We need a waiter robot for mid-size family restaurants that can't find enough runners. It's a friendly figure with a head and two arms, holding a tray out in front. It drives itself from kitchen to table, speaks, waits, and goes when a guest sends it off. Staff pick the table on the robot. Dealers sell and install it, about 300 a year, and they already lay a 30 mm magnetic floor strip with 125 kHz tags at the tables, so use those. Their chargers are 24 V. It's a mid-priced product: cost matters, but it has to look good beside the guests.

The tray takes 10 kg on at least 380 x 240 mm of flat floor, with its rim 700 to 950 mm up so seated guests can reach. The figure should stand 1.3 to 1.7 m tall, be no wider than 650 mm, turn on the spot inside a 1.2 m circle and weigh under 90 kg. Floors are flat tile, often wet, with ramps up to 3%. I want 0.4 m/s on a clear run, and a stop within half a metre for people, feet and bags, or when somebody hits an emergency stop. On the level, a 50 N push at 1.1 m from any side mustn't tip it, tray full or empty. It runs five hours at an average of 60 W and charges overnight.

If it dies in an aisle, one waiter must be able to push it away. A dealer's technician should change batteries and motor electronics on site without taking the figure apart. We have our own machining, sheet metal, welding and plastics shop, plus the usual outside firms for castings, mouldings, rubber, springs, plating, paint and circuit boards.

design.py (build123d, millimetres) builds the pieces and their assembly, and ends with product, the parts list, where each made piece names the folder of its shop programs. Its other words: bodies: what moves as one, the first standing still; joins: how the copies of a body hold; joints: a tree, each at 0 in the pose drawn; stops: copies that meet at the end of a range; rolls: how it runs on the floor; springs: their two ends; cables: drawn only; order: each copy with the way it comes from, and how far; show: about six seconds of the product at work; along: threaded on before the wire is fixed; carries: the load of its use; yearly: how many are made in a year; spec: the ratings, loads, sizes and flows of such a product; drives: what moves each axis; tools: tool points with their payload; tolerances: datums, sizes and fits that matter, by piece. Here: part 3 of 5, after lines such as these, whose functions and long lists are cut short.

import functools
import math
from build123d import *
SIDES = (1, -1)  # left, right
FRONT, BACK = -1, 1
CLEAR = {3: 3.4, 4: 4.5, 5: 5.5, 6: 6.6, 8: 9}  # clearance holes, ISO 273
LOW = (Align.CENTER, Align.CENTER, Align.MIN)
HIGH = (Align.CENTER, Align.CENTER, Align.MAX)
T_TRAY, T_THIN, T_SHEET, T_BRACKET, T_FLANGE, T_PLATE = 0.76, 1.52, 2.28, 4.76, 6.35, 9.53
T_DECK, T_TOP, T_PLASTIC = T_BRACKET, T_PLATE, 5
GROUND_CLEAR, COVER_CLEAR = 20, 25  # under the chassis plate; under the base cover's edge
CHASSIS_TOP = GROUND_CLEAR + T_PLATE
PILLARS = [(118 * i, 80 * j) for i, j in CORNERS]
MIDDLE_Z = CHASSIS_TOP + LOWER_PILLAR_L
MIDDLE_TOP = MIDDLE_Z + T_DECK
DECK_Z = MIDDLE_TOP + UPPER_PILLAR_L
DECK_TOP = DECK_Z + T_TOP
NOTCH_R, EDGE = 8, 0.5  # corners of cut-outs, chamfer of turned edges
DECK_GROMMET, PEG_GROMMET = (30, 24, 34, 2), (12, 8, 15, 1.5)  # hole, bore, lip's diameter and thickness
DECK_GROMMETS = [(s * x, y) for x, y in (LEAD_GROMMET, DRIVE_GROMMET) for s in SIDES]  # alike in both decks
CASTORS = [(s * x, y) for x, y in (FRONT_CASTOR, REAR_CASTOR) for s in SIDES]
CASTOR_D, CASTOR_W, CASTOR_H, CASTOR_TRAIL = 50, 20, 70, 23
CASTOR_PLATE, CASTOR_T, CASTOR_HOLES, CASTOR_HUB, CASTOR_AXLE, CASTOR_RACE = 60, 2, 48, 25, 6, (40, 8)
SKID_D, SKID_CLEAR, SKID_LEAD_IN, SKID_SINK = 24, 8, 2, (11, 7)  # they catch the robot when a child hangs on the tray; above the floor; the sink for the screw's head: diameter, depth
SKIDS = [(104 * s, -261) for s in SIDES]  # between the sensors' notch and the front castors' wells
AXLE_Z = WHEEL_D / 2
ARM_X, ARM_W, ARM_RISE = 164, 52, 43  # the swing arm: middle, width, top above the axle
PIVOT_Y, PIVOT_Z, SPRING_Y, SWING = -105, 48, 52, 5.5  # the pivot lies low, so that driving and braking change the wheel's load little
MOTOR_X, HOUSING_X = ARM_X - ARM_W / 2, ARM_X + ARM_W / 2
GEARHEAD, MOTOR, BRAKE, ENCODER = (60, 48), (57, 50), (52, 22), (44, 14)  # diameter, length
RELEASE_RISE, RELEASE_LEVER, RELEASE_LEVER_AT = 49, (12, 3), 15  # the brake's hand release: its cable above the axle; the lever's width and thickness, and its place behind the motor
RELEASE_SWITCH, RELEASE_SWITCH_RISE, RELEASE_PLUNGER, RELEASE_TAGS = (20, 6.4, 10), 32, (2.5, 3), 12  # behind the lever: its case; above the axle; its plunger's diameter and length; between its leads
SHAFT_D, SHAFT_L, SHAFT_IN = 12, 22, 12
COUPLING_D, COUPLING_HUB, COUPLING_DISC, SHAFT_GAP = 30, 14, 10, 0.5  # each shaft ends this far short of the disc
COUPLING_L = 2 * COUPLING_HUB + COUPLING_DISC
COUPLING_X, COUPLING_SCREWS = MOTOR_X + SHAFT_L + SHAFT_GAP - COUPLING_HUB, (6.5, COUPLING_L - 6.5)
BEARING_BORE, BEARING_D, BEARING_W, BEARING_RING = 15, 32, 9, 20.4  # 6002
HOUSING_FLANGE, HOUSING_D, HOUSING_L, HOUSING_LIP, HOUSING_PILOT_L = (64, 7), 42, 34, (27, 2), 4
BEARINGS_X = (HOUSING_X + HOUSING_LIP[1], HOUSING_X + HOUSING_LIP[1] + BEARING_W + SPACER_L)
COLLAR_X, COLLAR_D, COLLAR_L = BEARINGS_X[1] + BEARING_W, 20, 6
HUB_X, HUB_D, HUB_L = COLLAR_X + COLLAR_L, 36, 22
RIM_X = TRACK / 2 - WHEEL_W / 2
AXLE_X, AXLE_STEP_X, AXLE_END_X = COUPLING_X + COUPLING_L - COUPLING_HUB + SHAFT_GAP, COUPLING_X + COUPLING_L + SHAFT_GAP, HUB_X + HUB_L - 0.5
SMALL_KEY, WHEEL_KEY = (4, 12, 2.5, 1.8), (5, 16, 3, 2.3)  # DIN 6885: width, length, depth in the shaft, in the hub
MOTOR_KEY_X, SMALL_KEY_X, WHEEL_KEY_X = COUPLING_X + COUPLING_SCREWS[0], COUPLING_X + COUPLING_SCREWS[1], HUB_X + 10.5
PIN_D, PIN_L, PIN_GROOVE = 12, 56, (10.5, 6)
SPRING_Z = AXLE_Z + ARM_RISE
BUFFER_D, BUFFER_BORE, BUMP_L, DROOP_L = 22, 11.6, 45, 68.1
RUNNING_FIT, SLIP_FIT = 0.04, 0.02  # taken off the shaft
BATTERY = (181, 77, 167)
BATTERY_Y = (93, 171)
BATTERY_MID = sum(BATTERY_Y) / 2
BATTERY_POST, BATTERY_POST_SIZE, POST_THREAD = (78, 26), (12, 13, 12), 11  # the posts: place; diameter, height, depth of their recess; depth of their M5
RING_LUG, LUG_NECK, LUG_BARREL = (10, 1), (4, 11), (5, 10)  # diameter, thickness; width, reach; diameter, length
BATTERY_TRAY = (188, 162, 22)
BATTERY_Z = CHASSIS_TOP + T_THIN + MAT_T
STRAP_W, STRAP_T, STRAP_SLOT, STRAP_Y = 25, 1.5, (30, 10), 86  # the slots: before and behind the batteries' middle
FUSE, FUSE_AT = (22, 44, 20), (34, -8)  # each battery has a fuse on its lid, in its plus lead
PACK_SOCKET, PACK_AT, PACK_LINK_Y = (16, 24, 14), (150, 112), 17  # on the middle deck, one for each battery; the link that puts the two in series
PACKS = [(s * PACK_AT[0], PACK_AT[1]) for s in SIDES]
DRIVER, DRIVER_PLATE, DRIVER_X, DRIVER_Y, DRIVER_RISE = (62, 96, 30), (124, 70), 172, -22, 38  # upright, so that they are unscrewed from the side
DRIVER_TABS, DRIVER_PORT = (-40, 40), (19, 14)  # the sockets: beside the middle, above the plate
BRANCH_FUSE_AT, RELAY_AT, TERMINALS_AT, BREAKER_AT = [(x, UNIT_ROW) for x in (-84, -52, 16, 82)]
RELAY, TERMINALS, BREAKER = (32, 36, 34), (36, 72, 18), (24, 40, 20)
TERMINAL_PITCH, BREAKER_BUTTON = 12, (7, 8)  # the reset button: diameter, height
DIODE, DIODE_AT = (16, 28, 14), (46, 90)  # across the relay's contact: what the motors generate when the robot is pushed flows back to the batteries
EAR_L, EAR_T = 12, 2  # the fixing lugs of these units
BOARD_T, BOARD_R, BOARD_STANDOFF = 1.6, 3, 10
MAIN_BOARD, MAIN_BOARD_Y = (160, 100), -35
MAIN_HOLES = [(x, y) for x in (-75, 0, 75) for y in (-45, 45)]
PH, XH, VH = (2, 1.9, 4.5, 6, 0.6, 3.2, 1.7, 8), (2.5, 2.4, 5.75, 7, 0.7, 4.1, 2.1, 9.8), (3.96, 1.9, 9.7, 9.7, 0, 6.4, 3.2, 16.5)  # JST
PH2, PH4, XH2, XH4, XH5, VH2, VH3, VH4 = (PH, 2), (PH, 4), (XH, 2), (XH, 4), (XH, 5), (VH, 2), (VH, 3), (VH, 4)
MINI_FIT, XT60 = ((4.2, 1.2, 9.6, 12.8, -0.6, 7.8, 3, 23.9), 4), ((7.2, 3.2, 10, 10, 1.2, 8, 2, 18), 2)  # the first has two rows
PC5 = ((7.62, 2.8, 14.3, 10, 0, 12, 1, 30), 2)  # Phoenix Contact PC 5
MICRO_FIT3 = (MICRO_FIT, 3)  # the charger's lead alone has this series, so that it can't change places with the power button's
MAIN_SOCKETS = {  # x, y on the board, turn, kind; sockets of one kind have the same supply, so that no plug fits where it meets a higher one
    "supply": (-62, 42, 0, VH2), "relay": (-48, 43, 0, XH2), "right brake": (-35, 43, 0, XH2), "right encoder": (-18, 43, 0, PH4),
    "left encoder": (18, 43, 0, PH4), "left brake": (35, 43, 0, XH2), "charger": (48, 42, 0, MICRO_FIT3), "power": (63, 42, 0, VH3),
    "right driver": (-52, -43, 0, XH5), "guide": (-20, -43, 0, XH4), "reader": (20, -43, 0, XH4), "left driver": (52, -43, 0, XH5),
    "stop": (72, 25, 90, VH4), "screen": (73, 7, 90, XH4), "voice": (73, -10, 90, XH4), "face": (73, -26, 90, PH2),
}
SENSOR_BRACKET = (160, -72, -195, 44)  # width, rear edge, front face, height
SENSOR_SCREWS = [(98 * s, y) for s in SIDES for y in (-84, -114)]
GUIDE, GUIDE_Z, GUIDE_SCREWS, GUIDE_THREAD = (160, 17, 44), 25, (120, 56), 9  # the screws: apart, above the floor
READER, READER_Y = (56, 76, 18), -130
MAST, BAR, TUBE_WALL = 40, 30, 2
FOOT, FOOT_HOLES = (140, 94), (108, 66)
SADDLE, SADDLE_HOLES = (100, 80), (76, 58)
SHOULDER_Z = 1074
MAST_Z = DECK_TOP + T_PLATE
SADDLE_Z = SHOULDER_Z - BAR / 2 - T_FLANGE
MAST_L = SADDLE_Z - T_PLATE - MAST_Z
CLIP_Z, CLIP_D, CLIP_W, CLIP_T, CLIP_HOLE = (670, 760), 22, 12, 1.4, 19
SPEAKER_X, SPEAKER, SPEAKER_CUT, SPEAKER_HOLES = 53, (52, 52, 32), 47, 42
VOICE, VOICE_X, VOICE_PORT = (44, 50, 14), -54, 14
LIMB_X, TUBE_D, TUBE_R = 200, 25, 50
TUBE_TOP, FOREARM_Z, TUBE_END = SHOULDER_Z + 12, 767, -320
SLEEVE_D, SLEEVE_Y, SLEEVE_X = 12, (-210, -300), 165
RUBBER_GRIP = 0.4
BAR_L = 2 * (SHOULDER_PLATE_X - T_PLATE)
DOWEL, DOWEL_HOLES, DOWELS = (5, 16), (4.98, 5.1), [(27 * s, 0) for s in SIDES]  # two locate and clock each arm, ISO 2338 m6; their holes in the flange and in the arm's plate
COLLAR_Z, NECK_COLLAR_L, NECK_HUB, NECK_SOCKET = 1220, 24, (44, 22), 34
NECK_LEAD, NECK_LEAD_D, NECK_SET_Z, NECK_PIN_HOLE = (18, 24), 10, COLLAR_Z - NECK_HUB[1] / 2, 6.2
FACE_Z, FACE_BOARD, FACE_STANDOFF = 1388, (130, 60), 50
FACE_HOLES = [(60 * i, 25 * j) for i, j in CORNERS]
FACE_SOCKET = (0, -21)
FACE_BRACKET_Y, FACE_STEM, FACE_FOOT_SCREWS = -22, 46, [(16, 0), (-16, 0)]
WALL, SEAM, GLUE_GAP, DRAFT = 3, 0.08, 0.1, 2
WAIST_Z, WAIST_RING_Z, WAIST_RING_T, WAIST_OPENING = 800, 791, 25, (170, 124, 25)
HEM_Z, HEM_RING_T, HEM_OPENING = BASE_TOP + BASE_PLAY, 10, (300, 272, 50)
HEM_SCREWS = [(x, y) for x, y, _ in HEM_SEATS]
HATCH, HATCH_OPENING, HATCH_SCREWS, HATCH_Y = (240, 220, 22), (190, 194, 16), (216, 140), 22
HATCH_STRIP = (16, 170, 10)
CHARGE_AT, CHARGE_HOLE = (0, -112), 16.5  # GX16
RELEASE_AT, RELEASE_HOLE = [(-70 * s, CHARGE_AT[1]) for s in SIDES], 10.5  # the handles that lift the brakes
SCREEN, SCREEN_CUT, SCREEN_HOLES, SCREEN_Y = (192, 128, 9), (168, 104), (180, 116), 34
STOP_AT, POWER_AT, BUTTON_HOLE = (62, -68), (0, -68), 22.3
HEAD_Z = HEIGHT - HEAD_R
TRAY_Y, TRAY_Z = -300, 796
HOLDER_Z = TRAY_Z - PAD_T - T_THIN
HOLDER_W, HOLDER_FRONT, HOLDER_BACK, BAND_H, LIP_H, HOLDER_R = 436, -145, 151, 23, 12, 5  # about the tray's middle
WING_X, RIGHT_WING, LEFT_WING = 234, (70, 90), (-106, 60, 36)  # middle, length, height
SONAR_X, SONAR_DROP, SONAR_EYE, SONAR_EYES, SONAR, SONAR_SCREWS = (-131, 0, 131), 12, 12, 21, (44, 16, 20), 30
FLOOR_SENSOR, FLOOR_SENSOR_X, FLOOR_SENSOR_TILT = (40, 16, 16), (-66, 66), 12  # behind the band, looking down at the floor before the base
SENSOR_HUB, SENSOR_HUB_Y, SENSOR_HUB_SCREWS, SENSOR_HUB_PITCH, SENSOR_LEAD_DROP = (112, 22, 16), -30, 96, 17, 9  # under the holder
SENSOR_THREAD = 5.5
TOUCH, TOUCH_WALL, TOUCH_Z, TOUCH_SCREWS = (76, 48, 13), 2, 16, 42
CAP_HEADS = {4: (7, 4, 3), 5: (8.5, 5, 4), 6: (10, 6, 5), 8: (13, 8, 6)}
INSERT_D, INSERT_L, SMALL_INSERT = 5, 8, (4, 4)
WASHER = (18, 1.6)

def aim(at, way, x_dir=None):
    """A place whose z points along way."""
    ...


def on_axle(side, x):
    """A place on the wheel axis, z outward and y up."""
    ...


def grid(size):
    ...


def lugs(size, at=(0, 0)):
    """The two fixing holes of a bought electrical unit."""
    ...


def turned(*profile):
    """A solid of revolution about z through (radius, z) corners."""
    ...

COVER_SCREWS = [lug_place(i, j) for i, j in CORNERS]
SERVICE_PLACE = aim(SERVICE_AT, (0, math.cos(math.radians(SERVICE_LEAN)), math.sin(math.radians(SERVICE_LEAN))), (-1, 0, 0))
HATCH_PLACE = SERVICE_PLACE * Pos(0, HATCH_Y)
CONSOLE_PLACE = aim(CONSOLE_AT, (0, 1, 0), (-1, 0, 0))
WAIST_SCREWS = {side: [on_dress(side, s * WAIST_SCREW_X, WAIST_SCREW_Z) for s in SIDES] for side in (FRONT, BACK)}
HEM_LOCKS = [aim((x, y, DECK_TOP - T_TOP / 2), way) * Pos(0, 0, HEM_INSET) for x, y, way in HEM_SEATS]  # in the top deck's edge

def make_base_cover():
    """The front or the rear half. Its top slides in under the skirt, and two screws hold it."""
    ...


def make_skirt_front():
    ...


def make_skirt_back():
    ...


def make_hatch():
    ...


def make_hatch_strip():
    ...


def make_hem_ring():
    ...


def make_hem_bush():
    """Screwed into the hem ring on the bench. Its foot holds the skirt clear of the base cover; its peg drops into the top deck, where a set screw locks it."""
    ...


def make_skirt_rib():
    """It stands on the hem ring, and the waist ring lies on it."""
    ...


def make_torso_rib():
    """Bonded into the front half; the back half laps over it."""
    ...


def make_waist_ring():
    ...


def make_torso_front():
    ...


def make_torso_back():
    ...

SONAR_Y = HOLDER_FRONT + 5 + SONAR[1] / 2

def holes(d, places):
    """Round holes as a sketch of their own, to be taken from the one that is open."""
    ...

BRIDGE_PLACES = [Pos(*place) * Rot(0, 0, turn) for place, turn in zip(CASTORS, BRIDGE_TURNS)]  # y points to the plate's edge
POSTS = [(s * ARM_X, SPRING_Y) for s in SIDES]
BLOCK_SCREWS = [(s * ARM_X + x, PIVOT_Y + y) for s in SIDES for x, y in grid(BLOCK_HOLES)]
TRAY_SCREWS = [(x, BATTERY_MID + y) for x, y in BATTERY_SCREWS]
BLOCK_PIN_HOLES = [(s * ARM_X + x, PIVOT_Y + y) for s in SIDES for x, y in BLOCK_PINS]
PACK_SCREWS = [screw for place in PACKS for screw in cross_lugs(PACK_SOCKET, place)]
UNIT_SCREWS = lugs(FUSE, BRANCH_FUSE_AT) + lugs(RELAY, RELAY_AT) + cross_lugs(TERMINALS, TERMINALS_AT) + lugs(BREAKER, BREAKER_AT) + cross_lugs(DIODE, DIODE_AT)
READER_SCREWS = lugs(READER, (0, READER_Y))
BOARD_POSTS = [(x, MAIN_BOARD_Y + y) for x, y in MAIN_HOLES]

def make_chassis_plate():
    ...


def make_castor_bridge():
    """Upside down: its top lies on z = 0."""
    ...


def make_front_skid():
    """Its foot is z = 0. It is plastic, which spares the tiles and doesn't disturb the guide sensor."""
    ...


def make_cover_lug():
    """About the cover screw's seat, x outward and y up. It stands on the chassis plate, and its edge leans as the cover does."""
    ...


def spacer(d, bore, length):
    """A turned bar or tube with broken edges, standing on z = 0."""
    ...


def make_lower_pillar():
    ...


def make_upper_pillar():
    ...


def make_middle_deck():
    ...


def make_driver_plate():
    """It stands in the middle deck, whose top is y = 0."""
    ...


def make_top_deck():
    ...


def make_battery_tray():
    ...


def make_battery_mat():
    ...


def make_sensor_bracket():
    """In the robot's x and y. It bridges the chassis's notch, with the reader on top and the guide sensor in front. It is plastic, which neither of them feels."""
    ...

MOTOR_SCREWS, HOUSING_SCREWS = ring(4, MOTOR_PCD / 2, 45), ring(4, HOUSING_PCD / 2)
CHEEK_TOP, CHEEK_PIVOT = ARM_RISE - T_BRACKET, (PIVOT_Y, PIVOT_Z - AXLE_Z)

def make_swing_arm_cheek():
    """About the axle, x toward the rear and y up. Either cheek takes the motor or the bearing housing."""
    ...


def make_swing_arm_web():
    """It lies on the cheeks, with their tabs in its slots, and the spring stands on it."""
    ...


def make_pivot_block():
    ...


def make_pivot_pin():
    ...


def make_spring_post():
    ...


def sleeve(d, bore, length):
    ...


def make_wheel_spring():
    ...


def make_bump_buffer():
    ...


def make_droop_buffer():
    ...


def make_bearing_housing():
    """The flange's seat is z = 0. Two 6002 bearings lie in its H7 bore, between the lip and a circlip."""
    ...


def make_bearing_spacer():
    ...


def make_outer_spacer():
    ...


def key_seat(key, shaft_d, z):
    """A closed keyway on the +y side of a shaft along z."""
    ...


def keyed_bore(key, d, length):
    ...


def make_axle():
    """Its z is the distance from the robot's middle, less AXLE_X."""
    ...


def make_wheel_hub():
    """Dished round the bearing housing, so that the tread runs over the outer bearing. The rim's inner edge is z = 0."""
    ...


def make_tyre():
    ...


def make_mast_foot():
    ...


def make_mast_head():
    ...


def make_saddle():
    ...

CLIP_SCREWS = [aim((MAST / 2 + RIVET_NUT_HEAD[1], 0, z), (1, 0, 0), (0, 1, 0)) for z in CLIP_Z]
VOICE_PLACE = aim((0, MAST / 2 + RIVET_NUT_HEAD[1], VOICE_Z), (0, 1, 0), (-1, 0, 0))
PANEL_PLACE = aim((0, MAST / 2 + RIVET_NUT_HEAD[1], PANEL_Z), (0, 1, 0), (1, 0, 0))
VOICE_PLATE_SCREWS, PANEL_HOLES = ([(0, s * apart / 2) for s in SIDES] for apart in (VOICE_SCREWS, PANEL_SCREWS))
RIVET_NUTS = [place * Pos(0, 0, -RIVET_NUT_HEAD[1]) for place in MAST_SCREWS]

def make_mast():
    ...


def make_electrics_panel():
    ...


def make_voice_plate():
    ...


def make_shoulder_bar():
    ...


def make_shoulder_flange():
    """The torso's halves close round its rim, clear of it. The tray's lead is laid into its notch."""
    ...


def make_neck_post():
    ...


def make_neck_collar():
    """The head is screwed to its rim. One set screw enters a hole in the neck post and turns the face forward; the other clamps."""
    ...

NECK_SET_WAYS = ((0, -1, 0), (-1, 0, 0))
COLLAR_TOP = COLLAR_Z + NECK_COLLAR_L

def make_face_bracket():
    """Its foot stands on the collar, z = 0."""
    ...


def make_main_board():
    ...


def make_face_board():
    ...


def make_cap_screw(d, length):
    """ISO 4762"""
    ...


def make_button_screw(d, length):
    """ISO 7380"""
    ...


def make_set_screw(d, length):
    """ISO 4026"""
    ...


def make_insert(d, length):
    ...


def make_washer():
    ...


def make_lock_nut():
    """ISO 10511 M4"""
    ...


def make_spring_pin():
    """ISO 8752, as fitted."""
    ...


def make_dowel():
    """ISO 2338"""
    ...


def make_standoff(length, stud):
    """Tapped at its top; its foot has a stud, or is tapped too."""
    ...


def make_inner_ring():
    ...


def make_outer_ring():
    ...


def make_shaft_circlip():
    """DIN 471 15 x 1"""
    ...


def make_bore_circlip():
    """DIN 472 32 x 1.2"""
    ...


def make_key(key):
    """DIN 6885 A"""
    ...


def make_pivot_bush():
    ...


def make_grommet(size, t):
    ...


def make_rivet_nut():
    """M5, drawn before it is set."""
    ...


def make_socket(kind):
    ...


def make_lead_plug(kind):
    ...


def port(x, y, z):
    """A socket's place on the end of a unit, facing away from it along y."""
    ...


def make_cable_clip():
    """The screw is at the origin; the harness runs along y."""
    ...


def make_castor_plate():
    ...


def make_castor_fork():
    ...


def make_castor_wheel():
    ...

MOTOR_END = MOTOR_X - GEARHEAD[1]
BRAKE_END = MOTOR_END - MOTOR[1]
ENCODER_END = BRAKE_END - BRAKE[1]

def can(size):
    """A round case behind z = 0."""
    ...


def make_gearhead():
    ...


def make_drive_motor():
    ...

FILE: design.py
def release_tang(z):
    """A strip that stands up from the brake, behind z, with an eye for the release cable."""
    with BuildPart() as tang:
        with BuildSketch(Plane.XY.offset(z)):
            with Locations((0, RELEASE_RISE / 2)):
                SlotCenterToCenter(RELEASE_RISE, RELEASE_LEVER[0], rotation=90)
            add(holes(2, [(0, RELEASE_RISE)]), mode=Mode.SUBTRACT)
        extrude(amount=-RELEASE_LEVER[1])
    return tang.part


def make_motor_brake():
    with BuildPart() as brake:
        add(can(BRAKE))
        add(release_tang(0))  # the cable's sheath stops on it
    return brake.part


def make_brake_lever():
    """A stirrup that lifts the brake's armature when it is drawn toward the motor."""
    with BuildPart() as lever:
        add(release_tang(-RELEASE_LEVER_AT))
        with Locations((0, 0, -RELEASE_LEVER_AT)):
            Cylinder(BRAKE[0] / 2 + 4, RELEASE_LEVER[1], 180, align=(Align.CENTER, Align.MIN, Align.MAX))
            Cylinder(BRAKE[0] / 2, RELEASE_LEVER[1], align=HIGH, mode=Mode.SUBTRACT)
    return lever.part


RELEASE_SWITCH_AT = RELEASE_LEVER_AT + RELEASE_LEVER[1] + RELEASE_PLUNGER[1] + RELEASE_SWITCH[2] / 2


def make_brake_release_switch():
    """In series with the brake's coil. The lever holds it closed only while it is at rest, so that a pulled handle reads as an open coil."""
    with BuildPart() as switch:
        with BuildSketch(Plane.XY.offset(-BRAKE[1])):  # its bracket, on the brake's rear face
            Rectangle(RELEASE_LEVER[0], RELEASE_SWITCH_RISE, align=(Align.CENTER, Align.MIN))
            Circle(ENCODER[0] / 2, mode=Mode.SUBTRACT)
        extrude(amount=-RELEASE_LEVER[1])
        with Locations((0, RELEASE_SWITCH_RISE + RELEASE_SWITCH[1] / 2, -RELEASE_SWITCH_AT)):
            Box(*RELEASE_SWITCH)
            Cylinder(RELEASE_PLUNGER[0] / 2, RELEASE_SWITCH[2] / 2 + RELEASE_PLUNGER[1], align=LOW)
    return switch.part


def make_motor_encoder():
    return can(ENCODER)


def make_output_shaft():
    with BuildPart() as shaft:
        add(turned((0, -SHAFT_IN), (SHAFT_D / 2, -SHAFT_IN), (SHAFT_D / 2, SHAFT_L - EDGE), (SHAFT_D / 2 - EDGE, SHAFT_L), (0, SHAFT_L)))
        add(key_seat(SMALL_KEY, SHAFT_D, MOTOR_KEY_X - MOTOR_X), mode=Mode.SUBTRACT)
    return shaft.part


def make_coupling():
    """Two hubs and the disc that slides between them."""
    with BuildPart() as coupling:
        add(spacer(COUPLING_D, 0, COUPLING_L))
        with Locations((0, 0, COUPLING_HUB), (0, 0, COUPLING_L - COUPLING_HUB - 0.5)):
            add(sleeve(COUPLING_D + 1, COUPLING_D - 4, 0.5), mode=Mode.SUBTRACT)
        with Locations((0, 0, 0), (0, 0, COUPLING_L - COUPLING_HUB)):
            add(keyed_bore(SMALL_KEY, SHAFT_D + SLIP_FIT, COUPLING_HUB), mode=Mode.SUBTRACT)
        with Locations(*[aim((0, 0, z), (0, -1, 0)) for z in COUPLING_SCREWS]):
            Cylinder(4 / 2, COUPLING_D, align=LOW, mode=Mode.SUBTRACT)
    return coupling.part


# ---------------------------------------------------------------- bought: supply, controls and sensors

POST_SEATS = [(s * BATTERY_POST[0], BATTERY_POST[1], BATTERY[2] - BATTERY_POST_SIZE[2]) for s in SIDES]  # plus, minus
POST_TOPS = [(x, y, z + BATTERY_POST_SIZE[1]) for x, y, z in POST_SEATS]


def make_battery():
    with BuildPart() as battery:
        with BuildSketch():
            RectangleRounded(*BATTERY[:2], 4)
        extrude(amount=BATTERY[2])
        with Locations(*POST_SEATS):
            Box(26, 26, BATTERY_POST_SIZE[2], align=LOW, mode=Mode.SUBTRACT)
            Cylinder(BATTERY_POST_SIZE[0] / 2, BATTERY_POST_SIZE[1], align=LOW)
        with Locations(*POST_TOPS):
            Cylinder(5 / 2, POST_THREAD, align=HIGH, mode=Mode.SUBTRACT)
    return battery.part


def make_ring_lug():
    """Its lead leaves along x."""
    with BuildPart() as lug:
        with BuildSketch():
            Circle(RING_LUG[0] / 2)
            Rectangle(LUG_NECK[1] + 1, LUG_NECK[0], align=(Align.MIN, Align.CENTER))
            Circle(5.3 / 2, mode=Mode.SUBTRACT)
        extrude(amount=RING_LUG[1])
        with Locations(aim((LUG_NECK[1], 0, LUG_BARREL[0] / 2), (1, 0, 0))):
            Cylinder(LUG_BARREL[0] / 2, LUG_BARREL[1], align=LOW)
    return lug.part


def make_terminal_boot():
    """It covers post, lug and screw; the lug's neck leaves by a slit."""
    d, height, _ = BATTERY_POST_SIZE
    grip, room = (d - RUBBER_GRIP) / 2, height + RING_LUG[1] + CAP_HEADS[5][1] + 1
    with BuildPart() as boot:
        add(turned((grip, 0), (d / 2 + 3, 0), (d / 2 + 3, room), (d / 2, room + 3), (0, room + 3), (0, room), (grip, room)))
        Box(d, LUG_NECK[0] + 0.2, height + RING_LUG[1] + 0.2, align=(Align.MIN, Align.CENTER, Align.MIN), mode=Mode.SUBTRACT)
    return boot.part


def make_battery_strap():
    """A loop over both batteries and under the chassis plate, in the robot's z; y is from the batteries' middle."""
    top, edge = BATTERY_Z + BATTERY[2], (BATTERY_Y[1] - BATTERY_Y[0] + BATTERY[1]) / 2
    with BuildPart() as strap:
        with BuildSketch(Plane.YZ):
            for t, mode in ((STRAP_T, Mode.ADD), (0, Mode.SUBTRACT)):
                half = [(STRAP_Y - STRAP_SLOT[1] / 2 + 1 + t, GROUND_CLEAR - t), (STRAP_Y - STRAP_SLOT[1] / 2 + 1 + t, BATTERY_Z + BATTERY_TRAY[2]), (edge + t, top + t)]
                Polygon(*half, *[(-y, z) for y, z in half[::-1]], align=None, mode=mode)
        extrude(amount=STRAP_W / 2, both=True)
        with Locations((0, 0, top + STRAP_T)):
            Box(STRAP_W + 8, 40, 10, align=LOW)  # cam buckle
    return strap.part


def cased(size):
    """An electrical unit with a fixing lug at each end."""
    with BuildPart() as unit:
        with BuildSketch():
            SlotOverall(size[1] + 2 * EAR_L, EAR_L, rotation=90)
            add(holes(CLEAR[4], lugs(size)), mode=Mode.SUBTRACT)
        extrude(amount=EAR_T)
        with BuildSketch():
            RectangleRounded(*size[:2], 2)
        extrude(amount=size[2])
    return unit.part


DRIVER_CONTROL, DRIVER_POWER, DRIVER_MOTOR = (port(i * DRIVER_PORT[0], j * DRIVER[1] / 2, DRIVER_PORT[1]) for i, j in ((-1, BACK), (1, BACK), (1, FRONT)))


def make_motor_driver():
    with BuildPart() as driver:
        add(cased(DRIVER))
        with Locations((0, 0, DRIVER[2])):
            with GridLocations(5, 0, 4, 1):
                Box(2.5, DRIVER[1], 8, align=HIGH, mode=Mode.SUBTRACT)  # cooling fins
        for place, kind in ((DRIVER_CONTROL, XH5), (DRIVER_POWER, PC5), (DRIVER_MOTOR, MINI_FIT)):
            add(place * make_socket(kind))
    return driver.part


PACK_PORT = aim((PACK_SOCKET[0] / 2, 0, PACK_SOCKET[2] / 2), (1, 0, 0), (0, -1, 0))


def make_pack_socket():
    with BuildPart() as socket:
        add(cased(PACK_SOCKET))
        add(PACK_PORT * make_socket(XT60))
    return socket.part


def with_terminals(size, places):
    """A cased unit with sunk screw terminals in its top."""
    with BuildPart() as unit:
        add(cased(size))
        with Locations(*[(x, y, size[2]) for x, y in places]):
            Cylinder(4, TERMINAL_SINK, align=HIGH, mode=Mode.SUBTRACT)
    return unit.part


TERMINAL_SINK = 2
TERMINAL_WAYS = (  # three groups, each bridged in itself: battery plus, drive plus, and ground at the end of both rows
    "to fuse", "to relay", "from breaker", "from diode", "right minus", "pack minus",
    "from relay", "right plus", "to diode", "left plus", "board minus", "left minus",
)
TERMINAL_POSTS = dict(zip(TERMINAL_WAYS, [(x, TERMINAL_PITCH * (2.5 - k)) for x in (-9, 9) for k in range(6)]))
DIODE_POSTS = {"anode": (0, 8), "cathode": (0, -8)}
RELAY_POSTS = {"in": (8, -8), "out": (8, 8), "coil": (-8, 0)}
BREAKER_POSTS, FUSE_POSTS = ({"in": (0, s * 13), "out": (0, -s * 13)} for s in (-1, 1))


def make_drive_relay():
    return with_terminals(RELAY, RELAY_POSTS.values())


def make_terminal_block():
    return with_terminals(TERMINALS, TERMINAL_POSTS.values())


def make_circuit_breaker():
    """Once tripped it stays open until its button is pushed."""
    with BuildPart() as breaker:
        add(with_terminals(BREAKER, BREAKER_POSTS.values()))
        with Locations((0, 0, BREAKER[2])):
            Cylinder(BREAKER_BUTTON[0] / 2, BREAKER_BUTTON[1], align=LOW)
    return breaker.part


def make_return_diode():
    return with_terminals(DIODE, DIODE_POSTS.values())


def make_branch_fuse_holder():
    return with_terminals(FUSE, FUSE_POSTS.values())


def make_fuse_holder():
    with BuildPart() as holder:
        with BuildSketch():
            RectangleRounded(*FUSE[:2], 2)
        extrude(amount=FUSE[2])
    return holder.part


def make_card_reader():
    return cased(READER)


VOICE_IN, VOICE_ON, VOICE_OUT = (port(i * VOICE_PORT, j * VOICE[1] / 2, VOICE[2] / 2) for i, j in ((1, -1), (-1, 1), (-1, -1)))  # the bus, the bus on to the tray, the loudspeaker


def make_voice_module():
    with BuildPart() as module:
        add(cased(VOICE))
        for place, kind in ((VOICE_IN, XH4), (VOICE_ON, XH4), (VOICE_OUT, XH2)):
            add(place * make_socket(kind))
    return module.part


def make_guide_sensor():
    """Its back is y = 0 and its sensing face z = 0."""
    with BuildPart() as sensor:
        Box(*GUIDE, align=(Align.CENTER, Align.MAX, Align.MIN))
        chamfer(sensor.edges().filter_by(Axis.X), 1.5)
        with Locations(*[aim((s * GUIDE_SCREWS[0] / 2, 0, GUIDE_SCREWS[1] - GUIDE_Z), (0, 1, 0)) for s in SIDES]):
            Cylinder(4 / 2, GUIDE_THREAD, align=HIGH, mode=Mode.SUBTRACT)
    return sensor.part


MAGNET_D = 36

def make_loudspeaker():
    basket = SPEAKER_CUT / 2 - 0.6
    with BuildPart() as speaker:
        with BuildSketch():
            RectangleRounded(*SPEAKER[:2], 5)
            add(holes(CLEAR[3], grid((SPEAKER_HOLES, SPEAKER_HOLES))), mode=Mode.SUBTRACT)
        extrude(amount=1)
        add(turned((0, 0), (basket, 0), (MAGNET_D / 2, -SPEAKER[2] / 2), (MAGNET_D / 2, -SPEAKER[2]), (0, -SPEAKER[2])))
        add(turned((0, 1), (basket - 2, 1), (6, -11), (0, -8)), mode=Mode.SUBTRACT)  # cone and dust cap
    return speaker.part


SCREEN_DEEP, SCREEN_GLASS = 28, (154, 87, 1.5)
SCREEN_PORT = aim((-40, -35, -SCREEN_DEEP), (0, 0, -1), (1, 0, 0))


def make_screen():
    with BuildPart() as screen:
        with BuildSketch():
            RectangleRounded(*SCREEN[:2], 8)
        extrude(amount=SCREEN[2])
        chamfer(screen.edges().group_by(Axis.Z)[-1], 2)
        with BuildSketch():
            RectangleRounded(SCREEN_CUT[0] - 2, SCREEN_CUT[1] - 2, 4)
        extrude(amount=-SCREEN_DEEP)
        add(SCREEN_PORT * make_socket(XH4))
        with Locations((0, 0, SCREEN[2])):
            Box(*SCREEN_GLASS, align=HIGH, mode=Mode.SUBTRACT)
        with GridLocations(*SCREEN_HOLES, 2, 2):
            Cylinder(3 / 2, 6.5, align=LOW, mode=Mode.SUBTRACT)
    return screen.part


def make_screen_glass():
    with BuildPart() as glass:
        with Locations((0, 0, SCREEN[2])):
            Box(*SCREEN_GLASS, align=HIGH)
    return glass.part


BARREL_D, BARREL_L = 22, 13
STOP_COLLAR, STOP_HEAD, STOP_RISE, STOP_BLOCKS, STOP_DEEP = (29.5, 11), (40, 19), 39, (20, 38), 47
POWER_HEAD, POWER_DEEP = (25, 2.2), 37
STOP_PORT, POWER_PORT = port(0, -STOP_BLOCKS[1] / 2, 8 - STOP_DEEP), aim((0, 0, -POWER_DEEP), (0, 0, -1), (1, 0, 0))


def make_stop_button_body():
    with BuildPart() as body:
        Cylinder(STOP_COLLAR[0] / 2, STOP_COLLAR[1], align=LOW)
        fillet(body.edges().sort_by(Axis.Z)[-1], 1.2)
        Cylinder(BARREL_D / 2, BARREL_L, align=HIGH)
    return body.part


def make_stop_button_head():
    with BuildPart() as head:
        with Locations((0, 0, STOP_RISE)):
            Cylinder(STOP_HEAD[0] / 2, STOP_HEAD[1], align=HIGH)
        fillet(head.edges().sort_by(Axis.Z)[-1], STOP_HEAD[1] / 2)
        with Locations((0, 0, STOP_COLLAR[1])):
            Cylinder(0.41 * BARREL_D, STOP_HEAD[1], align=LOW)
    return head.part


def make_stop_button_contacts():
    with BuildPart() as contacts:
        with Locations((0, 0, -BARREL_L)):
            Box(STOP_COLLAR[0], STOP_COLLAR[0], 6, align=HIGH)
            Box(*STOP_BLOCKS, STOP_DEEP - BARREL_L, align=HIGH)
        add(STOP_PORT * make_socket(VH4))
    return contacts.part


def panel_nut(d, across, start, end):
    with BuildPart() as nut:
        with BuildSketch(Plane.XY.offset(start)):
            RegularPolygon(across / 2, 6, major_radius=False)
            Circle(d / 2, mode=Mode.SUBTRACT)
        extrude(amount=end - start)
    return nut.part


def make_button_nut():
    return panel_nut(BARREL_D, 26, -WALL, -WALL - 4)


def make_power_button():
    rim, top = POWER_HEAD[0] / 2, POWER_HEAD[1]
    with BuildPart() as button:
        add(turned((0, -POWER_DEEP), (10, -POWER_DEEP), (10, -BARREL_L), (BARREL_D / 2, -BARREL_L), (BARREL_D / 2, 0), (rim, 0), (rim, top - 0.8), (rim - 0.8, top),
                   (9.7, top), (9.7, top - 0.3), (8.5, top - 0.3), (8.5, top + 0.3), (0, top + 0.3)))
        add(POWER_PORT * make_socket(VH3))
    return button.part


RELEASE_D, RELEASE_FRONT, RELEASE_BACK, RELEASE_GRIP = 10, 12, 45, (44, 12, 16)  # the grip: length, thickness, its stem's length


def make_release_guide():
    """The pull rod's guide, with the notch that holds it out. Its flange lies behind the wall."""
    return turned((0, -RELEASE_BACK), (4.5, -RELEASE_BACK), (4.5, -2), (8, -2), (8, 0), (RELEASE_D / 2, 0), (RELEASE_D / 2, RELEASE_FRONT), (0, RELEASE_FRONT))


def make_release_nut():
    return panel_nut(RELEASE_D, 14, WALL, WALL + 4)


def make_release_grip():
    length, thickness, stem = RELEASE_GRIP
    with BuildPart() as grip:
        with Locations((0, 0, RELEASE_FRONT)):
            Cylinder(RELEASE_D / 2 - 1, stem, align=LOW)
        with BuildSketch(Plane.XY.offset(RELEASE_FRONT + stem)):
            SlotOverall(length, thickness)
        extrude(amount=thickness)
        fillet(grip.edges().group_by(Axis.Z)[-1], thickness / 4)
    return grip.part


SOCKET_D, SOCKET_FRONT, SOCKET_BACK = 16, 11.5, 12


def make_charge_socket():
    """GX16 with three sunk contacts, as they are live. Its flange lies behind the wall."""
    with BuildPart() as socket:
        add(turned((0, -SOCKET_BACK), (6, -SOCKET_BACK), (SOCKET_D / 2, -7.5), (SOCKET_D / 2, -2.5), (9.5, -2.5), (9.5, 0), (SOCKET_D / 2, 0), (SOCKET_D / 2, SOCKET_FRONT),
                   (7, SOCKET_FRONT), (7, 3), (5.8, 3), (5.8, SOCKET_FRONT - 1), (0, SOCKET_FRONT - 1)))
        with Locations((0, 0, 3)):
            with PolarLocations(3.8, 3, start_angle=30):
                Cylinder(1.1, SOCKET_FRONT, align=LOW, mode=Mode.SUBTRACT)
    return socket.part


def make_charge_socket_nut():
    return panel_nut(SOCKET_D, 18, WALL, WALL + 2)


def make_sonar():
    """It hangs from z = 0, with sender and receiver toward -y."""
    with BuildPart() as sonar:
        Box(*SONAR, align=HIGH)
        with Locations(*[aim((s * SONAR_EYES / 2, 0, -SONAR_DROP), (0, -1, 0)) for s in SIDES]):
            Cylinder(SONAR_EYE / 2, SONAR_Y - HOLDER_FRONT + 1, align=LOW)
        with GridLocations(SONAR_SCREWS, 0, 2, 1):
            Cylinder(3 / 2, SENSOR_THREAD, align=HIGH, mode=Mode.SUBTRACT)
    return sonar.part


def make_floor_sensor():
    """It hangs from z = 0, with its lens tilted forward."""
    with BuildPart() as sensor:
        Box(*FLOOR_SENSOR, align=HIGH)
        with Locations(Pos(0, 0, -FLOOR_SENSOR[2]) * Rot(-FLOOR_SENSOR_TILT, 0, 0)):
            Cylinder(5, 6)
        with GridLocations(SONAR_SCREWS, 0, 2, 1):
            Cylinder(3 / 2, SENSOR_THREAD, align=HIGH, mode=Mode.SUBTRACT)
    return sensor.part


HUB_PORTS = [port((k - 2.5) * SENSOR_HUB_PITCH, j * SENSOR_HUB[1] / 2, -SENSOR_LEAD_DROP) for k, j in [(k, FRONT) for k in range(6)] + [(5, BACK)]]  # five sensors, touch module, arm lead


def make_sensor_hub():
    """It hangs from z = 0."""
    with BuildPart() as hub:
        Box(*SENSOR_HUB, align=HIGH)
        with GridLocations(SENSOR_HUB_SCREWS, 0, 2, 1):
            Cylinder(3 / 2, SENSOR_THREAD, align=HIGH, mode=Mode.SUBTRACT)
        for place in HUB_PORTS:
            add(place * make_socket(XH4))
    return hub.part


TOUCH_MODULE = (30, 20, 7)


def make_touch_module():
    with BuildPart() as module:
        with Locations((0, 0, TOUCH[2] - TOUCH_WALL)):
            Box(*TOUCH_MODULE, align=HIGH)
    return module.part


# ---------------------------------------------------------------- assembly

def upright(places, z):
    return [Pos(x, y, z) for x, y in places]


def inverted(places, z):
    return [Pos(x, y, z) * Rot(180, 0, 0) for x, y in places]


def on_shoulder(side, x):
    """A place on the shoulders' axis, z outward and y up."""
    return aim((side * x, 0, SHOULDER_Z), (side, 0, 0), (0, side, 0))


CASTOR_PLACES = [Pos(x, y, CASTOR_H) * Rot(0, 0, -90) for x, y in CASTORS]
BATTERY_PLACES = [Pos(0, y, BATTERY_Z) for y in BATTERY_Y]
POST_PLACES = [place * Pos(*top) * Rot(0, 0, 90 + s * 90) for place in BATTERY_PLACES for top, s in zip(POST_TOPS, SIDES)]
BRACKET_TOP = CHASSIS_TOP + T_PLASTIC
DRIVER_PLATE_PLACES = [aim((s * DRIVER_X, DRIVER_Y, MIDDLE_TOP), (s, 0, 0), (0, s, 0)) for s in SIDES]
DRIVER_PLACES = [place * Pos(0, DRIVER_RISE, T_BRACKET) * Rot(0, 0, -s * 90) for place, s in zip(DRIVER_PLATE_PLACES, SIDES)]
FUSE_PLACES = [place * Pos(*FUSE_AT, BATTERY[2]) for place in BATTERY_PLACES]
PACK_PLACES = [Pos(*place, MIDDLE_TOP) * Rot(0, 0, 90) for place in PACKS]
ON_PANEL = PANEL_PLACE * Pos(0, 0, T_BRACKET)
BOARD_PLACE, TERMINALS_PLACE = ON_PANEL * Pos(0, MAIN_BOARD_Y, BOARD_STANDOFF), ON_PANEL * Pos(*TERMINALS_AT) * Rot(0, 0, 90)
DIODE_PLACE = ON_PANEL * Pos(*DIODE_AT) * Rot(0, 0, 90)
ON_VOICE_PLATE = VOICE_PLACE * Pos(0, 0, T_BRACKET)
VOICE_MODULE_PLACE = ON_VOICE_PLATE * Pos(-VOICE_X, 0)
FACE_PLACE = aim((0, FACE_BRACKET_Y, FACE_Z), (0, -1, 0), (1, 0, 0))
SCREEN_PLACE, STOP_PLACE, POWER_PLACE = (CONSOLE_PLACE * Pos(*at) for at in ((0, SCREEN_Y), STOP_AT, POWER_AT))
CHARGE_PLACE = SERVICE_PLACE * Pos(*CHARGE_AT, -WALL)
RELEASE_PLACES = [SERVICE_PLACE * Pos(*p, -WALL) for p in RELEASE_AT]
LUG_PLACES = [Pos(screw.origin) * Rot(0, 0, math.degrees(math.atan2(screw.z_dir.Y, screw.z_dir.X))) * Rot(90, 0, 0) for screw in map(Plane, COVER_SCREWS)]
HOLDER_PLACE = Pos(0, TRAY_Y, HOLDER_Z)
SLEEVE_SEATS = [aim((s * (SLEEVE_X - T_SHEET), y, FOREARM_Z), (-s, 0, 0)) for s in SIDES for y in SLEEVE_Y]
SENSOR_HUB_PLACE = HOLDER_PLACE * Pos(0, SENSOR_HUB_Y)
TOUCH_PLACE = HOLDER_PLACE * aim((WING_X, LEFT_WING[0], TOUCH_Z), (1, 0, 0), (0, 1, 0))
SOCKET_PLACES = {name: BOARD_PLACE * Pos(x, y, BOARD_T) * Rot(0, 0, turn) for name, (x, y, turn, _) in MAIN_SOCKETS.items()}
PIN_WORDS = {PH2: "Small two-pin", PH4: "Small four-pin", XH2: "Two-pin", XH4: "Four-pin", XH5: "Five-pin", VH2: "Two-pin power", VH3: "Three-pin power", VH4: "Four-pin power",
             MICRO_FIT3: "Three-pin charger"}
SOCKETS_OF = {kind: [SOCKET_PLACES[name] for name, row in MAIN_SOCKETS.items() if row[3] == kind] for kind in PIN_WORDS}
FACE_SOCKET_PLACE = FACE_PLACE * aim((FACE_SOCKET[0], FACE_SOCKET[1] - XH[6], FACE_STANDOFF + BOARD_T + XH[2] / 2), (0, -1, 0), (1, 0, 0))
SEAM_PLACES = [Rot(0, 0, 90 - s * 90) * Rot(90, 0, 0) for s in SIDES]
ARM_SEAM_PLACES = [aim((s * LIMB_X, 0, 0), (1, 0, 0), (0, 1, 0)) for s in SIDES]
HEAD_PLACE = Pos(0, 0, HEAD_Z)
FLIP = Rot(180, 0, 0)

if __name__ == "__main__":
    assembly = Compound(children=[
        Pos(0, 0, GROUND_CLEAR) * make_chassis_plate(),  # Chassis plate-1
        *[place * Pos(0, 0, CASTOR_H + T_FLANGE) * FLIP * make_castor_bridge() for place in BRIDGE_PLACES],  # Castor bridge
        *[place * make_cover_lug() for place in LUG_PLACES],  # Cover lug
        *[place * make_front_skid() for place in upright(SKIDS, SKID_CLEAR)],  # Front skid
        *[place * make_cap_screw(6, 12) for place in inverted(SKIDS, SKID_CLEAR + SKID_SINK[1])],  # Skid screw with nylon lock patch
        *[place * make_castor_plate() for place in CASTOR_PLACES],  # Castor plate
        *[place * make_castor_fork() for place in CASTOR_PLACES],  # Castor fork
        *[place * make_castor_wheel() for place in CASTOR_PLACES],  # Castor wheel
        *[place * hole * make_button_screw(6, 8) for place in CASTOR_PLACES for hole in inverted(grid((CASTOR_HOLES, CASTOR_HOLES)), -CASTOR_T)],  # Castor screw with thread lock
        *[place * make_lower_pillar() for place in upright(PILLARS, CHASSIS_TOP)],  # Lower pillar
        *[place * make_button_screw(8, 20) for place in inverted(PILLARS, GROUND_CLEAR)],  # Pillar screw
        *[Pos(s * ARM_X, PIVOT_Y, CHASSIS_TOP) * make_pivot_block() for s in SIDES],  # Pivot block
        *[place * make_spring_pin() for place in upright(BLOCK_PIN_HOLES, CHASSIS_TOP)],  # Pivot block spring pin
        *[place * make_spring_post() for place in upright(POSTS, CHASSIS_TOP)],  # Spring post
        *[place * make_button_screw(6, 20) for place in inverted(BLOCK_SCREWS + POSTS, GROUND_CLEAR)],  # Chassis screw with thread lock
        *[place * make_droop_buffer() for place in upright(POSTS, CHASSIS_TOP)],  # Droop buffer
        *[place * make_bump_buffer() for place in upright(POSTS, MIDDLE_Z - BUMP_L)],  # Bump buffer
        *[place * make_wheel_spring() for place in upright(POSTS, SPRING_Z)],  # Wheel spring
        *[Pos(0, *CHEEK_PIVOT) * on_axle(s, ARM_X - PIN_L / 2) * make_pivot_pin() for s in SIDES],  # Pivot pin
        *[Pos(s * ARM_X, PIVOT_Y, PIVOT_Z + PIN_GROOVE[0] / 2 + 10) * make_set_screw(6, 10) for s in SIDES],  # Pivot set screw with thread lock

        *[on_axle(1, s * (ARM_X + k * (ARM_W - T_BRACKET) / 2) - T_BRACKET / 2) * make_swing_arm_cheek() for s in SIDES for k in SIDES],  # Swing arm cheek
        *[Pos(s * ARM_X, 0, AXLE_Z + CHEEK_TOP) * make_swing_arm_web() for s in SIDES],  # Swing arm web
        *[aim((s * (ARM_X + k * (ARM_W / 2 - T_BRACKET)), PIVOT_Y, PIVOT_Z), (-s * k, 0, 0)) * make_pivot_bush() for s in SIDES for k in SIDES],  # Pivot bush
        *[on_axle(s, MOTOR_X) * make_gearhead() for s in SIDES],  # Gearhead
        *[on_axle(s, MOTOR_END) * make_drive_motor() for s in SIDES],  # Drive motor
        *[on_axle(s, BRAKE_END) * make_motor_brake() for s in SIDES],  # Motor brake
        *[on_axle(s, BRAKE_END) * make_brake_lever() for s in SIDES],  # Brake lever
        *[on_axle(s, BRAKE_END) * make_brake_release_switch() for s in SIDES],  # Brake release switch
        *[on_axle(s, ENCODER_END) * make_motor_encoder() for s in SIDES],  # Motor encoder
        *[on_axle(s, MOTOR_X) * make_output_shaft() for s in SIDES],  # Output shaft
        *[on_axle(s, MOTOR_X + T_BRACKET) * Pos(*p) * make_cap_screw(5, 12) for s in SIDES for p in MOTOR_SCREWS],  # Motor screw with thread lock
        *[Pos(s * x, 0, AXLE_Z + SHAFT_D / 2 - SMALL_KEY[2]) * make_key(SMALL_KEY) for s in SIDES for x in (MOTOR_KEY_X, SMALL_KEY_X)],  # Coupling key
        *[on_axle(s, COUPLING_X) * make_coupling() for s in SIDES],  # Coupling
        *[Pos(s * (COUPLING_X + z), 0, AXLE_Z - SHAFT_D / 2 - 8) * FLIP * make_set_screw(4, 8) for s in SIDES for z in COUPLING_SCREWS],  # Coupling set screw with thread lock
        *[on_axle(s, HOUSING_X) * make_bearing_housing() for s in SIDES],  # Bearing housing
        *[on_axle(s, HOUSING_X + HOUSING_FLANGE[1]) * Pos(*p) * make_cap_screw(4, 12) for s in SIDES for p in HOUSING_SCREWS],  # Housing screw with thread lock
        *[on_axle(s, x) * make_outer_ring() for s in SIDES for x in BEARINGS_X],  # Bearing outer ring
        *[on_axle(s, x) * make_inner_ring() for s in SIDES for x in BEARINGS_X],  # Bearing inner ring
        *[on_axle(s, BEARINGS_X[0] + BEARING_W) * make_bearing_spacer() for s in SIDES],  # Bearing spacer
        *[on_axle(s, BEARINGS_X[0] + BEARING_W) * make_outer_spacer() for s in SIDES],  # Outer spacer
        *[on_axle(s, BEARINGS_X[0] - 1) * make_shaft_circlip() for s in SIDES],  # Shaft circlip
        *[on_axle(s, COLLAR_X + 0.1) * make_bore_circlip() for s in SIDES],  # Bore circlip
        *[on_axle(s, AXLE_X) * make_axle() for s in SIDES],  # Axle
        *[Pos(s * WHEEL_KEY_X, 0, AXLE_Z + BEARING_BORE / 2 - WHEEL_KEY[2]) * make_key(WHEEL_KEY) for s in SIDES],  # Wheel key
        *[on_axle(s, RIM_X) * make_wheel_hub() for s in SIDES],  # Wheel hub
        *[on_axle(s, RIM_X) * make_tyre() for s in SIDES],  # Tyre
        *[on_axle(s, HUB_X + HUB_L) * make_washer() for s in SIDES],  # Wheel washer
        *[on_axle(s, HUB_X + HUB_L + WASHER[1]) * make_button_screw(6, 20) for s in SIDES],  # Wheel screw with thread lock

        Pos(0, 0, CHASSIS_TOP) * make_sensor_bracket(),  # Sensor bracket-1
        *[place * make_button_screw(4, 12) for place in upright(SENSOR_SCREWS, BRACKET_TOP)],  # Bracket screw
        Pos(0, SENSOR_BRACKET[2], GUIDE_Z) * make_guide_sensor(),  # Guide sensor-1
        *[aim((s * GUIDE_SCREWS[0] / 2, SENSOR_BRACKET[2] + T_PLASTIC, GUIDE_SCREWS[1]), (0, 1, 0)) * make_button_screw(4, 12) for s in SIDES],  # Guide screw
        Pos(0, READER_Y, BRACKET_TOP) * make_card_reader(),  # Card reader-1
        *[place * make_button_screw(4, 16) for place in upright(READER_SCREWS, BRACKET_TOP + EAR_T)],  # Reader screw
        *[place * make_lock_nut() for place in inverted(READER_SCREWS, CHASSIS_TOP)],  # Reader nut
        Pos(0, BATTERY_MID, CHASSIS_TOP) * make_battery_tray(),  # Battery tray-1
        *[place * make_button_screw(4, 8) for place in upright(TRAY_SCREWS, CHASSIS_TOP + T_THIN)],  # Battery tray screw
        Pos(0, BATTERY_MID, CHASSIS_TOP + T_THIN) * make_battery_mat(),  # Battery mat-1
        *[place * make_battery() for place in BATTERY_PLACES],  # Battery
        *[place * make_ring_lug() for place in POST_PLACES],  # Ring lug
        *[place * Pos(0, 0, RING_LUG[1]) * make_cap_screw(5, 10) for place in POST_PLACES],  # Terminal screw
        *[place * Pos(0, 0, -BATTERY_POST_SIZE[1]) * make_terminal_boot() for place in POST_PLACES],  # Terminal boot
        *[place * make_fuse_holder() for place in FUSE_PLACES],  # Fuse holder
        Pos(0, BATTERY_MID) * make_battery_strap(),  # Battery strap-1

        Pos(0, 0, MIDDLE_Z) * make_middle_deck(),  # Middle deck-1
        *[place * make_cap_screw(6, 12) for place in upright(POSTS, MIDDLE_TOP)],  # Post screw with thread lock
        *[place * make_grommet(DECK_GROMMET, T_DECK) for place in upright(DECK_GROMMETS, MIDDLE_Z)],  # Middle deck grommet
        *[place * make_driver_plate() for place in DRIVER_PLATE_PLACES],  # Driver plate
        *[place * make_motor_driver() for place in DRIVER_PLACES],  # Motor driver
        *[place * hole * make_button_screw(4, 8) for place in DRIVER_PLACES for hole in upright(lugs(DRIVER), EAR_T)],  # Driver screw with thread lock
        *[place * DRIVER_CONTROL * make_lead_plug(XH5) for place in DRIVER_PLACES],  # Driver control plug
        *[place * DRIVER_POWER * make_lead_plug(PC5) for place in DRIVER_PLACES],  # Driver power plug
        *[place * DRIVER_MOTOR * make_lead_plug(MINI_FIT) for place in DRIVER_PLACES],  # Motor plug
        *[place * make_pack_socket() for place in PACK_PLACES],  # Pack socket
        *[place * make_button_screw(4, 8) for place in upright(PACK_SCREWS, MIDDLE_TOP + EAR_T)],  # Pack socket screw
        *[place * PACK_PORT * make_lead_plug(XT60) for place in PACK_PLACES],  # Pack plug
        *[place * make_upper_pillar() for place in upright(PILLARS, MIDDLE_TOP)],  # Upper pillar
        Pos(0, 0, DECK_Z) * make_top_deck(),  # Top deck-1
        *[place * make_cap_screw(8, 110) for place in upright(PILLARS, DECK_TOP)],  # Deck bolt
        *[place * make_grommet(DECK_GROMMET, T_TOP) for place in upright(DECK_GROMMETS, DECK_Z)],  # Top deck grommet

        Pos(0, 0, DECK_TOP) * make_mast_foot(),  # Mast foot-1
        Pos(0, 0, MAST_Z) * make_mast(),  # Mast-1
        Pos(0, 0, MAST_Z + MAST_L) * make_mast_head(),  # Mast head-1
        *[place * make_cap_screw(8, 20) for place in upright(grid(FOOT_HOLES), MAST_Z)],  # Mast bolt
        *[place * make_rivet_nut() for place in RIVET_NUTS],  # Rivet nut
        *[place * make_cable_clip() for place in CLIP_SCREWS],  # Cable clip
        *[place * Pos(0, 0, 2 * CLIP_T) * make_cap_screw(5, 16) for place in CLIP_SCREWS],  # Cable clip screw
        PANEL_PLACE * make_electrics_panel(),  # Electrics panel-1
        *[ON_PANEL * Pos(*p) * make_cap_screw(5, 20) for p in PANEL_HOLES],  # Panel screw
        ON_PANEL * Pos(*BRANCH_FUSE_AT) * make_branch_fuse_holder(),  # Branch fuse holder-1
        ON_PANEL * Pos(*RELAY_AT) * make_drive_relay(),  # Drive relay-1
        TERMINALS_PLACE * make_terminal_block(),  # Terminal block-1
        ON_PANEL * Pos(*BREAKER_AT) * make_circuit_breaker(),  # Circuit breaker-1
        DIODE_PLACE * make_return_diode(),  # Return diode-1
        *[ON_PANEL * place * make_button_screw(4, 8) for place in upright(UNIT_SCREWS, EAR_T)],  # Unit screw with thread lock
        *[ON_PANEL * Pos(*p) * make_standoff(BOARD_STANDOFF, True) for p in BOARD_POSTS],  # Main board standoff
        BOARD_PLACE * make_main_board(),  # Main board-1
        *[BOARD_PLACE * place * make_button_screw(3, 6) for place in upright(MAIN_HOLES, BOARD_T)],  # Main board screw
        *[place * make_socket(PH2) for place in SOCKETS_OF[PH2]],  # Small two-pin socket
        *[place * make_socket(PH4) for place in SOCKETS_OF[PH4]],  # Small four-pin socket
        *[place * make_socket(XH2) for place in SOCKETS_OF[XH2]],  # Two-pin socket
        *[place * make_socket(XH4) for place in SOCKETS_OF[XH4]],  # Four-pin socket
        *[place * make_socket(XH5) for place in SOCKETS_OF[XH5]],  # Five-pin socket
        *[place * make_socket(VH2) for place in SOCKETS_OF[VH2]],  # Two-pin power socket
        *[place * make_socket(VH3) for place in SOCKETS_OF[VH3]],  # Three-pin power socket
        *[place * make_socket(VH4) for place in SOCKETS_OF[VH4]],  # Four-pin power socket
        *[place * make_socket(MICRO_FIT3) for place in SOCKETS_OF[MICRO_FIT3]],  # Three-pin charger socket
        *[place * make_lead_plug(PH2) for place in SOCKETS_OF[PH2]],  # Small two-pin plug
        *[place * make_lead_plug(PH4) for place in SOCKETS_OF[PH4]],  # Small four-pin plug
        *[place * make_lead_plug(XH2) for place in SOCKETS_OF[XH2]],  # Two-pin plug
        *[place * make_lead_plug(XH4) for place in SOCKETS_OF[XH4]],  # Four-pin plug
        *[place * make_lead_plug(XH5) for place in SOCKETS_OF[XH5]],  # Five-pin plug
        *[place * make_lead_plug(VH2) for place in SOCKETS_OF[VH2]],  # Two-pin power plug
        *[place * make_lead_plug(VH3) for place in SOCKETS_OF[VH3]],  # Three-pin power plug
        *[place * make_lead_plug(VH4) for place in SOCKETS_OF[VH4]],  # Four-pin power plug
        *[place * make_lead_plug(MICRO_FIT3) for place in SOCKETS_OF[MICRO_FIT3]],  # Three-pin charger plug
        VOICE_PLACE * make_voice_plate(),  # Voice plate-1
        *[ON_VOICE_PLATE * Pos(*p) * make_cap_screw(5, 20) for p in VOICE_PLATE_SCREWS],  # Voice plate screw
        ON_VOICE_PLATE * Pos(-SPEAKER_X, 0) * make_loudspeaker(),  # Loudspeaker-1
        *[ON_VOICE_PLATE * Pos(x - SPEAKER_X, y, 1) * make_button_screw(3, 6) for x, y in grid((SPEAKER_HOLES, SPEAKER_HOLES))],  # Loudspeaker screw
        VOICE_MODULE_PLACE * make_voice_module(),  # Voice module-1
        *[VOICE_MODULE_PLACE * place * make_button_screw(4, 8) for place in upright(lugs(VOICE), EAR_T)],  # Voice module screw
        *[VOICE_MODULE_PLACE * place * make_lead_plug(XH4) for place in (VOICE_IN, VOICE_ON)],  # Voice bus plug
        VOICE_MODULE_PLACE * VOICE_OUT * make_lead_plug(XH2),  # Loudspeaker plug-1
        Pos(0, 0, SADDLE_Z) * make_saddle(),  # Saddle-1
        on_shoulder(1, -BAR_L / 2) * make_shoulder_bar(),  # Shoulder bar-1
        *[on_shoulder(s, BAR_L / 2) * make_shoulder_flange() for s in SIDES],  # Shoulder flange
        *[on_shoulder(s, BAR_L / 2) * Pos(*p) * make_dowel() for s in SIDES for p in DOWELS],  # Shoulder dowel
        Pos(0, 0, SHOULDER_Z + BAR / 2) * make_neck_post(),  # Neck post-1
        *[place * make_cap_screw(6, 16) for place in upright(grid(SADDLE_HOLES), SADDLE_Z + T_FLANGE)],  # Saddle screw
        Pos(0, 0, COLLAR_Z) * make_neck_collar(),  # Neck collar-1

        aim((0, 0, NECK_SET_Z), NECK_SET_WAYS[0]) * Pos(0, 0, TUBE_D / 2 + 10) * make_set_screw(6, 10),  # Neck set screw with thread lock-1
        aim((0, 0, NECK_SET_Z), NECK_SET_WAYS[1]) * Pos(0, 0, NECK_HUB[0] / 2) * make_set_screw(6, 12),  # Neck locating screw with thread lock-1
        Pos(0, 0, COLLAR_TOP) * make_face_bracket(),  # Face bracket-1
        *[place * make_button_screw(4, 8) for place in upright(FACE_FOOT_SCREWS, COLLAR_TOP + T_SHEET)],  # Face bracket screw
        *[FACE_PLACE * Pos(*p) * make_standoff(FACE_STANDOFF, False) for p in FACE_HOLES],  # Face board standoff
        *[FACE_PLACE * place * make_button_screw(3, 6) for place in inverted(FACE_HOLES, -T_SHEET)],  # Face standoff screw
        FACE_PLACE * Pos(0, 0, FACE_STANDOFF) * make_face_board(),  # Face board-1
        *[FACE_PLACE * place * make_button_screw(3, 6) for place in upright(FACE_HOLES, FACE_STANDOFF + BOARD_T)],  # Face board screw
        FACE_SOCKET_PLACE * make_socket(XH2),  # Face socket-1
        FACE_SOCKET_PLACE * make_lead_plug(XH2),  # Face plug-1

        *[Rot(0, 0, turn) * make_base_cover() for turn in (0, 180)],  # Base cover
        *[place * make_button_screw(4, 12) for place in COVER_SCREWS],  # Cover screw with nylon lock patch
        Pos(0, 0, 0) * make_skirt_front(),  # Skirt front-1
        Pos(0, 0, 0) * make_skirt_back(),  # Skirt back-1
        Pos(0, 0, HEM_Z) * make_hem_ring(),  # Hem ring-1
        *[place * make_hem_bush() for place in upright(HEM_SCREWS, DECK_TOP)],  # Hem bush
        *[place * make_washer() for place in upright(HEM_SCREWS, HEM_Z + HEM_RING_T)],  # Hem washer
        *[place * make_cap_screw(6, 12) for place in upright(HEM_SCREWS, HEM_Z + HEM_RING_T + WASHER[1])],  # Hem screw
        *[place * make_set_screw(4, 12) for place in HEM_LOCKS],  # Hem set screw with thread lock
        *[place * make_skirt_rib() for place in SEAM_PLACES],  # Skirt rib
        Pos(0, 0, WAIST_RING_Z) * make_waist_ring(),  # Waist ring-1
        *[place * Pos(0, 0, -WALL - 0.5) * make_insert(4, INSERT_L) for side in (FRONT, BACK) for place in WAIST_SCREWS[side]],  # Waist insert
        *[HATCH_PLACE * Pos(s * HATCH_SCREWS[0] / 2, 0, -WALL - HATCH_STRIP[2]) * make_hatch_strip() for s in SIDES],  # Hatch strip
        *[HATCH_PLACE * place * make_insert(4, INSERT_L) for place in upright(grid(HATCH_SCREWS), -WALL)],  # Hatch insert
        HATCH_PLACE * make_hatch(),  # Hatch-1
        *[HATCH_PLACE * place * make_button_screw(4, 12) for place in upright(grid(HATCH_SCREWS), WALL)],  # Hatch screw
        CHARGE_PLACE * make_charge_socket(),  # Charge socket-1
        CHARGE_PLACE * make_charge_socket_nut(),  # Charge socket nut-1
        *[place * make_release_guide() for place in RELEASE_PLACES],  # Brake release guide
        *[place * make_release_nut() for place in RELEASE_PLACES],  # Brake release nut
        *[place * make_release_grip() for place in RELEASE_PLACES],  # Brake release grip
        Pos(0, 0, 0) * make_torso_front(),  # Torso front-1
        Pos(0, 0, 0) * make_torso_back(),  # Torso back-1
        *[place * make_torso_rib() for place in SEAM_PLACES],  # Torso rib
